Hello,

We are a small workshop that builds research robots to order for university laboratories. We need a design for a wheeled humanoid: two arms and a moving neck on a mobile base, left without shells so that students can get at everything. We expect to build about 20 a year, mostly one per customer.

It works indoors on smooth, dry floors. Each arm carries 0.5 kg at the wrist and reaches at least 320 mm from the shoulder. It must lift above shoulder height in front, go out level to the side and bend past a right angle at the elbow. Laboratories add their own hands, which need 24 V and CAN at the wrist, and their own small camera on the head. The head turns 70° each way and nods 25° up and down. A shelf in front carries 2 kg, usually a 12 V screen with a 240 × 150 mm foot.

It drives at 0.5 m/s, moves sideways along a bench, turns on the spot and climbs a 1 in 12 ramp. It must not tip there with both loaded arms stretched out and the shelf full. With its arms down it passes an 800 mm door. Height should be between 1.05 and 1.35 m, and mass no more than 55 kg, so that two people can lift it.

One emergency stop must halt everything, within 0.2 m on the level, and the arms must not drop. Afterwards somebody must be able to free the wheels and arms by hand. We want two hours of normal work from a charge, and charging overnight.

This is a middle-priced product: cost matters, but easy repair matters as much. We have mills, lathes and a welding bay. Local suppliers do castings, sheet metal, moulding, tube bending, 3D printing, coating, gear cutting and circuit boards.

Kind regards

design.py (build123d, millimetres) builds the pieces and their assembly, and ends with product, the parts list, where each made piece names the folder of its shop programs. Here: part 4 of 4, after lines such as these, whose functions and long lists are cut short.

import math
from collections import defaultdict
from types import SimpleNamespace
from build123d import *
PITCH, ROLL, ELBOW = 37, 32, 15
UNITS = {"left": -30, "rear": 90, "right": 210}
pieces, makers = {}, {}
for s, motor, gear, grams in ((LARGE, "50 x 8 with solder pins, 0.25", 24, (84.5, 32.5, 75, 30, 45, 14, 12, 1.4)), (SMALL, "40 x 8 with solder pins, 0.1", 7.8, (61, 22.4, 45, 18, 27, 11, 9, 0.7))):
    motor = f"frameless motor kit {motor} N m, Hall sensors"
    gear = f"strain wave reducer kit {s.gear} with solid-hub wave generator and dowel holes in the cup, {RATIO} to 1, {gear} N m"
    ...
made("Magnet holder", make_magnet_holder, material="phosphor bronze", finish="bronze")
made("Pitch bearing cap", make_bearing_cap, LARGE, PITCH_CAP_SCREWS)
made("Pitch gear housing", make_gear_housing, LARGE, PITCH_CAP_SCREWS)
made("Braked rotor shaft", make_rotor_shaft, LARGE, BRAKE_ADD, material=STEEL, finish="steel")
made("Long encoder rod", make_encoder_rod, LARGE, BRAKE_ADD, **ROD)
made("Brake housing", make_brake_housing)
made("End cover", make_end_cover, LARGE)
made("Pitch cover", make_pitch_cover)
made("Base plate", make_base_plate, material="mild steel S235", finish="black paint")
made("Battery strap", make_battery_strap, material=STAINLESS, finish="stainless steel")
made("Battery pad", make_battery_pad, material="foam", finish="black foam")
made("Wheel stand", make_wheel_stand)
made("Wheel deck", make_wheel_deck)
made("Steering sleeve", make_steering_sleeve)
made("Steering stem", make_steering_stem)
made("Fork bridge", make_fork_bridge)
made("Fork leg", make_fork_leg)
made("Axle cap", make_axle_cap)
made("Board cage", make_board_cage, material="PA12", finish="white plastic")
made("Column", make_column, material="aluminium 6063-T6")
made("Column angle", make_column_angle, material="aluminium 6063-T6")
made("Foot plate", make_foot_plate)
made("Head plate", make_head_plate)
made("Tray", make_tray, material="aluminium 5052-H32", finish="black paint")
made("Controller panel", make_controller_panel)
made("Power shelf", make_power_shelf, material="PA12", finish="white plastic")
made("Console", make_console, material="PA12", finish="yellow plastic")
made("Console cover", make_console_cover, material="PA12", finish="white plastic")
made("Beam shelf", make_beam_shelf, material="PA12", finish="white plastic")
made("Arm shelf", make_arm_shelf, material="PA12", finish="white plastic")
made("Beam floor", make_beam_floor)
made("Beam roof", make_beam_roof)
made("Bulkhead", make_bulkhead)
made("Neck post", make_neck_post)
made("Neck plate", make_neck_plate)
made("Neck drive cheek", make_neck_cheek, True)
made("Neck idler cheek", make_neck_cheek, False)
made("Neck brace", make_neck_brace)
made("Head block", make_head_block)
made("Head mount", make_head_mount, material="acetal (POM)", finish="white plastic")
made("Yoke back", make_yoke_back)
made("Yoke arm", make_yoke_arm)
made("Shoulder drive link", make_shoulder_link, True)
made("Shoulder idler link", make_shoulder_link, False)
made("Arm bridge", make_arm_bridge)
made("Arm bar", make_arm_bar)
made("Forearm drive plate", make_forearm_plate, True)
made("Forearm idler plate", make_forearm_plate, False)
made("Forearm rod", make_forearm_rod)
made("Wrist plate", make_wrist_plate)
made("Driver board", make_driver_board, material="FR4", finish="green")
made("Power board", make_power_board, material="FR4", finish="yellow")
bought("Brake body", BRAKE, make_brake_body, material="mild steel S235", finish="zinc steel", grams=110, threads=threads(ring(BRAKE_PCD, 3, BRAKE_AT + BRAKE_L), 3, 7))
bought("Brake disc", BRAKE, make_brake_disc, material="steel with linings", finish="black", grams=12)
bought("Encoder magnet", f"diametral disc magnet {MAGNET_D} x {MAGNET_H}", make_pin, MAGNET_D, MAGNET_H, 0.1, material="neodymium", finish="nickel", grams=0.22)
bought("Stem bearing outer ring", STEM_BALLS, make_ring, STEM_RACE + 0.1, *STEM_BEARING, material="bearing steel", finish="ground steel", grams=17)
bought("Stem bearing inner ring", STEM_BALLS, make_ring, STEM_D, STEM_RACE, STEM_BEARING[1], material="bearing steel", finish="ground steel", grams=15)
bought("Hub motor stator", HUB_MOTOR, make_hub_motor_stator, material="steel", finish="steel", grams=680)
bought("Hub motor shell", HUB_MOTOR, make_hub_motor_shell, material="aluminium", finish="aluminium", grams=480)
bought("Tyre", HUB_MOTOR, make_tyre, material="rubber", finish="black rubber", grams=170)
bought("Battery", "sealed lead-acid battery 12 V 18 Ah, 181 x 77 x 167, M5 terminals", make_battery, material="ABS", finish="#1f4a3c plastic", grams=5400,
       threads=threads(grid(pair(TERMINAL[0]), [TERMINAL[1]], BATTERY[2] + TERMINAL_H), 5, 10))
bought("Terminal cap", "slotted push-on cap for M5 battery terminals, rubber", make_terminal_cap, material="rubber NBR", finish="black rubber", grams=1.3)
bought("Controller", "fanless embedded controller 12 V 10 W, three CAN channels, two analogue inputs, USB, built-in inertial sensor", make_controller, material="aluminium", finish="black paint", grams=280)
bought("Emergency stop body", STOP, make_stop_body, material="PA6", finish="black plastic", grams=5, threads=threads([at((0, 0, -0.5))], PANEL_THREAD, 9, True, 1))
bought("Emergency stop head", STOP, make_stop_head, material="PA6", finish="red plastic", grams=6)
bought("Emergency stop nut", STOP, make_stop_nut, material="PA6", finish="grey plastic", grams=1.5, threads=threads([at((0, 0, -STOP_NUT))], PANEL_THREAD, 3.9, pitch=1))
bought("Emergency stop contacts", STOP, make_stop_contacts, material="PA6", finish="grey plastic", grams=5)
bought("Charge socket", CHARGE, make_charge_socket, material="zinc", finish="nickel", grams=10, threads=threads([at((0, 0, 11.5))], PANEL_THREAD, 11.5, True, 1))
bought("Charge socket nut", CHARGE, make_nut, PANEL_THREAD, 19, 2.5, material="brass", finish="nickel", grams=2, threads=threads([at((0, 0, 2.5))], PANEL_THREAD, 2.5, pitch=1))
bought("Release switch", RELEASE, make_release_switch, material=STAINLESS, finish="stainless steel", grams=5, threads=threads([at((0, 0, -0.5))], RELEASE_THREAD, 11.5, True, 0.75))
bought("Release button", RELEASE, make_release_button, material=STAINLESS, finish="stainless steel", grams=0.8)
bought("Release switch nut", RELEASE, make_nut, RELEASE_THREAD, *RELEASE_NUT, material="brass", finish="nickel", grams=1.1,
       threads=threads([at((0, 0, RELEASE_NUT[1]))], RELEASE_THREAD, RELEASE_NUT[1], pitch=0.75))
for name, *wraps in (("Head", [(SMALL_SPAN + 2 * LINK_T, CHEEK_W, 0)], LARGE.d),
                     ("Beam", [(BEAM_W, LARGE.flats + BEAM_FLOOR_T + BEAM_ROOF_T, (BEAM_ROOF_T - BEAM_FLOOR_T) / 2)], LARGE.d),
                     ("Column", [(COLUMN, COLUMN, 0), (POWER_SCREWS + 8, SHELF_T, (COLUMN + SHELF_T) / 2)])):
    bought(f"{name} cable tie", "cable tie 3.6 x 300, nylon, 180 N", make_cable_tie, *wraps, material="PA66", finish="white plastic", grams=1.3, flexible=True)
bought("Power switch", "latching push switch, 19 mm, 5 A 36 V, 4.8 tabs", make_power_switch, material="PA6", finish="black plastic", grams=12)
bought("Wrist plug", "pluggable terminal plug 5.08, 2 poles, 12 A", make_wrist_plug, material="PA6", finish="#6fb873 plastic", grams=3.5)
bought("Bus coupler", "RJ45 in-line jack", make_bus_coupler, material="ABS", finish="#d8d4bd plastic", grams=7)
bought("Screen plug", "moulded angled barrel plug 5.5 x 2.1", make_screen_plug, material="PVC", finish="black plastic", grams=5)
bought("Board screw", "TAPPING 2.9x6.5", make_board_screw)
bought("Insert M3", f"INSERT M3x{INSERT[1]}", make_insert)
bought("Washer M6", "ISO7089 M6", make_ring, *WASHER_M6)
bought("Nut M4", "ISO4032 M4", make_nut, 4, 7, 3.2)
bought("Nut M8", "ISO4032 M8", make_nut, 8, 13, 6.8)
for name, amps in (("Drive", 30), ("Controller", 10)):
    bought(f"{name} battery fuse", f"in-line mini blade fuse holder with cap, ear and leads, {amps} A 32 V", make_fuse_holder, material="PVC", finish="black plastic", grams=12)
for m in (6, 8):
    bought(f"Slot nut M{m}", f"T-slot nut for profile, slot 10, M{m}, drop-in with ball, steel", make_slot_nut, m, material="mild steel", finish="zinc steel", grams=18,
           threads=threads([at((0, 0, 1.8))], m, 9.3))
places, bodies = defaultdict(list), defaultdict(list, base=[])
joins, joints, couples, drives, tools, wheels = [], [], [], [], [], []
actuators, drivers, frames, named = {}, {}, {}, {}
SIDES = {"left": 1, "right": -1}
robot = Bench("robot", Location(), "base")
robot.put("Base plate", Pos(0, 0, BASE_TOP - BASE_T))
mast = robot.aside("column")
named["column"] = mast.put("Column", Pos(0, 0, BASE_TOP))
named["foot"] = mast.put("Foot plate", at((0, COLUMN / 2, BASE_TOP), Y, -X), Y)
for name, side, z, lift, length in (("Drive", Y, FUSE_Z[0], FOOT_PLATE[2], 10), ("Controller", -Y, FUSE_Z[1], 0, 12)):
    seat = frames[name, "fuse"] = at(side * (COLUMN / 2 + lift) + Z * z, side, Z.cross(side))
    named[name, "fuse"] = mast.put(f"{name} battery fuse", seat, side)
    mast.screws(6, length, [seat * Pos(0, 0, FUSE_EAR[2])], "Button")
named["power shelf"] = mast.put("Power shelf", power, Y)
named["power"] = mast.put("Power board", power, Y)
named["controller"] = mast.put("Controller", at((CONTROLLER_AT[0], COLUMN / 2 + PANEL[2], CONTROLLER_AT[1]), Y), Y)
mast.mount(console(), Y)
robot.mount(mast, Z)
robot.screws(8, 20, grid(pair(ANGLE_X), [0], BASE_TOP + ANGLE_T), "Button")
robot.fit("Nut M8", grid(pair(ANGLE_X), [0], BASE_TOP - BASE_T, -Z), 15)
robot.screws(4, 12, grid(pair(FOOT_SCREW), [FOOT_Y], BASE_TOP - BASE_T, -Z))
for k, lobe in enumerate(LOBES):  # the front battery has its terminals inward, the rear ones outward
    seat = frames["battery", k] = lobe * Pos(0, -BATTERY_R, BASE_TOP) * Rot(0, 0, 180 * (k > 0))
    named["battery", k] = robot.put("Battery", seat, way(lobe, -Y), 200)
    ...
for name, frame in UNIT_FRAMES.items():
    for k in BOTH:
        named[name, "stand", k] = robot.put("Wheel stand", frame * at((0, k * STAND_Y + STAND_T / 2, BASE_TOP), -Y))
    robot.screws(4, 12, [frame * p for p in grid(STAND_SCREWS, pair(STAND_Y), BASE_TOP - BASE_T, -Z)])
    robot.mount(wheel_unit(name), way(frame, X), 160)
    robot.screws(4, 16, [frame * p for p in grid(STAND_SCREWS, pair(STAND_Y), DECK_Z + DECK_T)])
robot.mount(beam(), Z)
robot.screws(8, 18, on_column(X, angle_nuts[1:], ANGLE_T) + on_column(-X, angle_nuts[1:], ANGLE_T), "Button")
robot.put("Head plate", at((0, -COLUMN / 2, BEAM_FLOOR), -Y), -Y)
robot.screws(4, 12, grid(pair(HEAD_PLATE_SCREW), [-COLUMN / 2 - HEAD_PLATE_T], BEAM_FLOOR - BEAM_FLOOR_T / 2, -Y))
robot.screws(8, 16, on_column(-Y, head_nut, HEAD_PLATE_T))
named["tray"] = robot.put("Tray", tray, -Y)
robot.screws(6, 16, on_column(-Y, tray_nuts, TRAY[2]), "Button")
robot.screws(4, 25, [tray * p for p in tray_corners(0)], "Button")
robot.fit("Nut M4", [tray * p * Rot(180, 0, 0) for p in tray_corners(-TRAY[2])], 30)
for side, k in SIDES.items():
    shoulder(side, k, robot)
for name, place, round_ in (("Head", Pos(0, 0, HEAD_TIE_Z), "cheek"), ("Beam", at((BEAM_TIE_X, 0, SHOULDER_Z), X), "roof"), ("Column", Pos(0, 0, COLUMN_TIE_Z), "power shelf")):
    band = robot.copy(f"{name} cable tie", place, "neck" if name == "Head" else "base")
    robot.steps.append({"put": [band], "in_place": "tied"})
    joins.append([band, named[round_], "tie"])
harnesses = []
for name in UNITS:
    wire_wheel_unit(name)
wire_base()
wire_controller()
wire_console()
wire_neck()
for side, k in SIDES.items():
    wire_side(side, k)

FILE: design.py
def copies(piece):
    shape = makers[piece]()
    return [place * shape for place in places[piece]]


def arms(pitch, roll, elbow, sides=SIDES):
    return {f"{side} {joint}": a for side in sides for joint, a in (("pitch", pitch - PITCH), ("roll", roll - ROLL), ("elbow", elbow - ELBOW))}


def steering(angle):
    return {f"{name} steer": angle for name in UNITS}


if __name__ == "__main__":
    assembly = Compound(children=[
        *copies("Output hub 76"),  # Output hub 76
        *copies("Clamp disc 76"),  # Clamp disc 76
        *copies("Washer ring 76"),  # Washer ring 76
        *copies("Bearing cap 76"),  # Bearing cap 76
        *copies("Gear housing 76"),  # Gear housing 76
        *copies("Bearing plate 76"),  # Bearing plate 76
        *copies("Rotor shaft 76"),  # Rotor shaft 76
        *copies("Wave spacer 76"),  # Wave spacer 76
        *copies("Encoder rod 76"),  # Encoder rod 76
        *copies("Motor housing 76"),  # Motor housing 76
        *copies("Idler cover 76"),  # Idler cover 76
        *copies("Encoder board 76"),  # Encoder board 76
        *copies("Encoder insulator 76"),  # Encoder insulator 76
        *copies("Stator 76"),  # Stator 76
        *copies("Magnet rotor 76"),  # Magnet rotor 76
        *copies("Circular spline 76"),  # Circular spline 76
        *copies("Flexspline 76"),  # Flexspline 76
        *copies("Wave generator 76"),  # Wave generator 76
        *copies("Circlip 8"),  # Circlip 8
        *copies("Output bearing outer ring 76"),  # Output bearing outer ring 76
        *copies("Output bearing inner ring 76"),  # Output bearing inner ring 76
        *copies("Bearing 688 outer ring"),  # Bearing 688 outer ring
        *copies("Bearing 688 inner ring"),  # Bearing 688 inner ring
        *copies("Output shim 76"),  # Output shim 76
        *copies("Output O-ring 76"),  # Output O-ring 76
        *copies("Stator pin 76"),  # Stator pin 76
        *copies("Cup dowel 76"),  # Cup dowel 76
        *copies("Output hub 62"),  # Output hub 62
        *copies("Clamp disc 62"),  # Clamp disc 62
        *copies("Washer ring 62"),  # Washer ring 62
        *copies("Bearing cap 62"),  # Bearing cap 62
        *copies("Gear housing 62"),  # Gear housing 62
        *copies("Bearing plate 62"),  # Bearing plate 62
        *copies("Rotor shaft 62"),  # Rotor shaft 62
        *copies("Wave spacer 62"),  # Wave spacer 62
        *copies("Encoder rod 62"),  # Encoder rod 62
        *copies("Motor housing 62"),  # Motor housing 62
        *copies("Idler cover 62"),  # Idler cover 62
        *copies("Encoder board 62"),  # Encoder board 62
        *copies("Encoder insulator 62"),  # Encoder insulator 62
        *copies("Stator 62"),  # Stator 62
        *copies("Magnet rotor 62"),  # Magnet rotor 62
        *copies("Circular spline 62"),  # Circular spline 62
        *copies("Flexspline 62"),  # Flexspline 62
        *copies("Wave generator 62"),  # Wave generator 62
        *copies("Circlip 6"),  # Circlip 6
        *copies("Output bearing outer ring 62"),  # Output bearing outer ring 62
        *copies("Output bearing inner ring 62"),  # Output bearing inner ring 62
        *copies("Bearing 686 outer ring"),  # Bearing 686 outer ring
        *copies("Bearing 686 inner ring"),  # Bearing 686 inner ring
        *copies("Output shim 62"),  # Output shim 62
        *copies("Output O-ring 62"),  # Output O-ring 62
        *copies("Stator pin 62"),  # Stator pin 62
        *copies("Cup dowel 62"),  # Cup dowel 62
        *copies("Magnet holder"),  # Magnet holder
        *copies("Pitch bearing cap"),  # Pitch bearing cap
        *copies("Pitch gear housing"),  # Pitch gear housing
        *copies("Braked rotor shaft"),  # Braked rotor shaft
        *copies("Long encoder rod"),  # Long encoder rod
        *copies("Brake housing"),  # Brake housing
        *copies("End cover"),  # End cover
        *copies("Pitch cover"),  # Pitch cover
        *copies("Base plate"),  # Base plate
        *copies("Battery strap"),  # Battery strap
        *copies("Battery pad"),  # Battery pad
        *copies("Wheel stand"),  # Wheel stand
        *copies("Wheel deck"),  # Wheel deck
        *copies("Steering sleeve"),  # Steering sleeve
        *copies("Steering stem"),  # Steering stem
        *copies("Fork bridge"),  # Fork bridge
        *copies("Fork leg"),  # Fork leg
        *copies("Axle cap"),  # Axle cap
        *copies("Board cage"),  # Board cage
        *copies("Column"),  # Column
        *copies("Column angle"),  # Column angle
        *copies("Foot plate"),  # Foot plate
        *copies("Head plate"),  # Head plate
        *copies("Tray"),  # Tray
        *copies("Controller panel"),  # Controller panel

        *copies("Power shelf"),  # Power shelf
        *copies("Console"),  # Console
        *copies("Console cover"),  # Console cover
        *copies("Beam shelf"),  # Beam shelf
        *copies("Arm shelf"),  # Arm shelf
        *copies("Beam floor"),  # Beam floor
        *copies("Beam roof"),  # Beam roof
        *copies("Bulkhead"),  # Bulkhead
        *copies("Neck post"),  # Neck post
        *copies("Neck plate"),  # Neck plate
        *copies("Neck drive cheek"),  # Neck drive cheek
        *copies("Neck idler cheek"),  # Neck idler cheek
        *copies("Neck brace"),  # Neck brace
        *copies("Head block"),  # Head block
        *copies("Head mount"),  # Head mount
        *copies("Yoke back"),  # Yoke back
        *copies("Yoke arm"),  # Yoke arm
        *copies("Shoulder drive link"),  # Shoulder drive link
        *copies("Shoulder idler link"),  # Shoulder idler link
        *copies("Arm bridge"),  # Arm bridge
        *copies("Arm bar"),  # Arm bar
        *copies("Forearm drive plate"),  # Forearm drive plate
        *copies("Forearm idler plate"),  # Forearm idler plate
        *copies("Forearm rod"),  # Forearm rod
        *copies("Wrist plate"),  # Wrist plate
        *copies("Driver board"),  # Driver board
        *copies("Power board"),  # Power board
        *copies("Brake body"),  # Brake body
        *copies("Brake disc"),  # Brake disc
        *copies("Encoder magnet"),  # Encoder magnet
        *copies("Stem bearing outer ring"),  # Stem bearing outer ring
        *copies("Stem bearing inner ring"),  # Stem bearing inner ring
        *copies("Hub motor stator"),  # Hub motor stator
        *copies("Hub motor shell"),  # Hub motor shell
        *copies("Tyre"),  # Tyre
        *copies("Battery"),  # Battery
        *copies("Terminal cap"),  # Terminal cap
        *copies("Controller"),  # Controller
        *copies("Emergency stop body"),  # Emergency stop body
        *copies("Emergency stop head"),  # Emergency stop head
        *copies("Emergency stop nut"),  # Emergency stop nut
        *copies("Emergency stop contacts"),  # Emergency stop contacts
        *copies("Charge socket"),  # Charge socket
        *copies("Charge socket nut"),  # Charge socket nut
        *copies("Release switch"),  # Release switch
        *copies("Release button"),  # Release button
        *copies("Release switch nut"),  # Release switch nut
        *copies("Head cable tie"),  # Head cable tie
        *copies("Beam cable tie"),  # Beam cable tie
        *copies("Column cable tie"),  # Column cable tie
        *copies("Power switch"),  # Power switch
        *copies("Wrist plug"),  # Wrist plug
        *copies("Bus coupler"),  # Bus coupler
        *copies("Screen plug"),  # Screen plug
        *copies("Board screw"),  # Board screw
        *copies("Insert M3"),  # Insert M3
        *copies("Washer M6"),  # Washer M6
        *copies("Nut M4"),  # Nut M4
        *copies("Nut M8"),  # Nut M8
        *copies("Drive battery fuse"),  # Drive battery fuse
        *copies("Controller battery fuse"),  # Controller battery fuse
        *copies("Slot nut M6"),  # Slot nut M6
        *copies("Slot nut M8"),  # Slot nut M8
        *copies("Button screw M8x18"),  # Button screw M8x18
        *copies("Button screw M8x20"),  # Button screw M8x20
        *copies("Button screw M6x10"),  # Button screw M6x10
        *copies("Button screw M6x12"),  # Button screw M6x12
        *copies("Button screw M6x16"),  # Button screw M6x16
        *copies("Button screw M6x20"),  # Button screw M6x20
        *copies("Cap screw M3x6"),  # Cap screw M3x6
        *copies("Cap screw M4x12"),  # Cap screw M4x12
        *copies("Button screw M4x6"),  # Button screw M4x6
        *copies("Cap screw M5x8"),  # Cap screw M5x8
        *copies("Cap screw M3x12"),  # Cap screw M3x12
        *copies("Set screw M3x4"),  # Set screw M3x4
        *copies("Button screw M3x20"),  # Button screw M3x20
        *copies("Cap screw M2x5"),  # Cap screw M2x5
        *copies("Cap screw M3x35"),  # Cap screw M3x35
        *copies("Cap screw M3x40"),  # Cap screw M3x40
        *copies("Button screw M4x10"),  # Button screw M4x10
        *copies("Countersunk screw M3x16"),  # Countersunk screw M3x16
        *copies("Cap screw M4x45"),  # Cap screw M4x45
        *copies("Cap screw M4x20"),  # Cap screw M4x20
        *copies("Cap screw M4x16"),  # Cap screw M4x16
        *copies("Cap screw M3x10"),  # Cap screw M3x10
        *copies("Countersunk screw M3x8"),  # Countersunk screw M3x8
        *copies("Cap screw M3x55"),  # Cap screw M3x55
        *copies("Cap screw M4x10"),  # Cap screw M4x10
        *copies("Cap screw M2.5x10"),  # Cap screw M2.5x10
        *copies("Cap screw M2.5x35"),  # Cap screw M2.5x35
        *copies("Countersunk screw M3x30"),  # Countersunk screw M3x30
        *copies("Button screw M3x12"),  # Button screw M3x12
        *copies("Countersunk screw M3x12"),  # Countersunk screw M3x12
        *copies("Countersunk screw M4x12"),  # Countersunk screw M4x12
        *copies("Button screw M3x10"),  # Button screw M3x10
        *copies("Button screw M3x5"),  # Button screw M3x5
        *copies("Cap screw M8x14"),  # Cap screw M8x14
        *copies("Cap screw M8x16"),  # Cap screw M8x16
        *copies("Button screw M4x25"),  # Button screw M4x25
        *copies("Cap screw M3x16"),  # Cap screw M3x16
        *copies("Button screw M4x12"),  # Button screw M4x12
    ])
    product = {
        "name": "Wheeled dual-arm humanoid research robot",
        "yearly": 20,
        "pieces": pieces,
        "bodies": bodies,
        "joins": joins,
        "joints": joints,
        "couples": couples,
        "drives": drives,
        "tools": tools,
        "rolls": {"along": [0, -1, 0], "wheels": wheels},
        "carries": [{"on": [named["tray"]], "newtons": 20}],
        "harnesses": harnesses,
        "order": robot.steps,
        "show": [
            {"move": {"roll": 300, **arms(0, 8, 20)}, "seconds": 1.5},
            {"move": {**arms(95, 35, 100, ["right"]), "head pan": -45, "head tilt": -15}, "seconds": 2.2},
            {"move": {**arms(95, 75, 55, ["right"]), "head pan": 15}, "seconds": 1},
            {"move": {**arms(50, 10, 50), "head pan": 0, "head tilt": 20}, "seconds": 1.5},
            {"move": {**steering(90), **arms(PITCH, ROLL, ELBOW), "head pan": 55, "head tilt": 0}, "seconds": 1},
            {"move": {**steering(0), "head pan": 0}, "seconds": 1},
        ],
        "spec": {"grams": 40000, "size": [None, None, 1190], "volts": 24},
    }
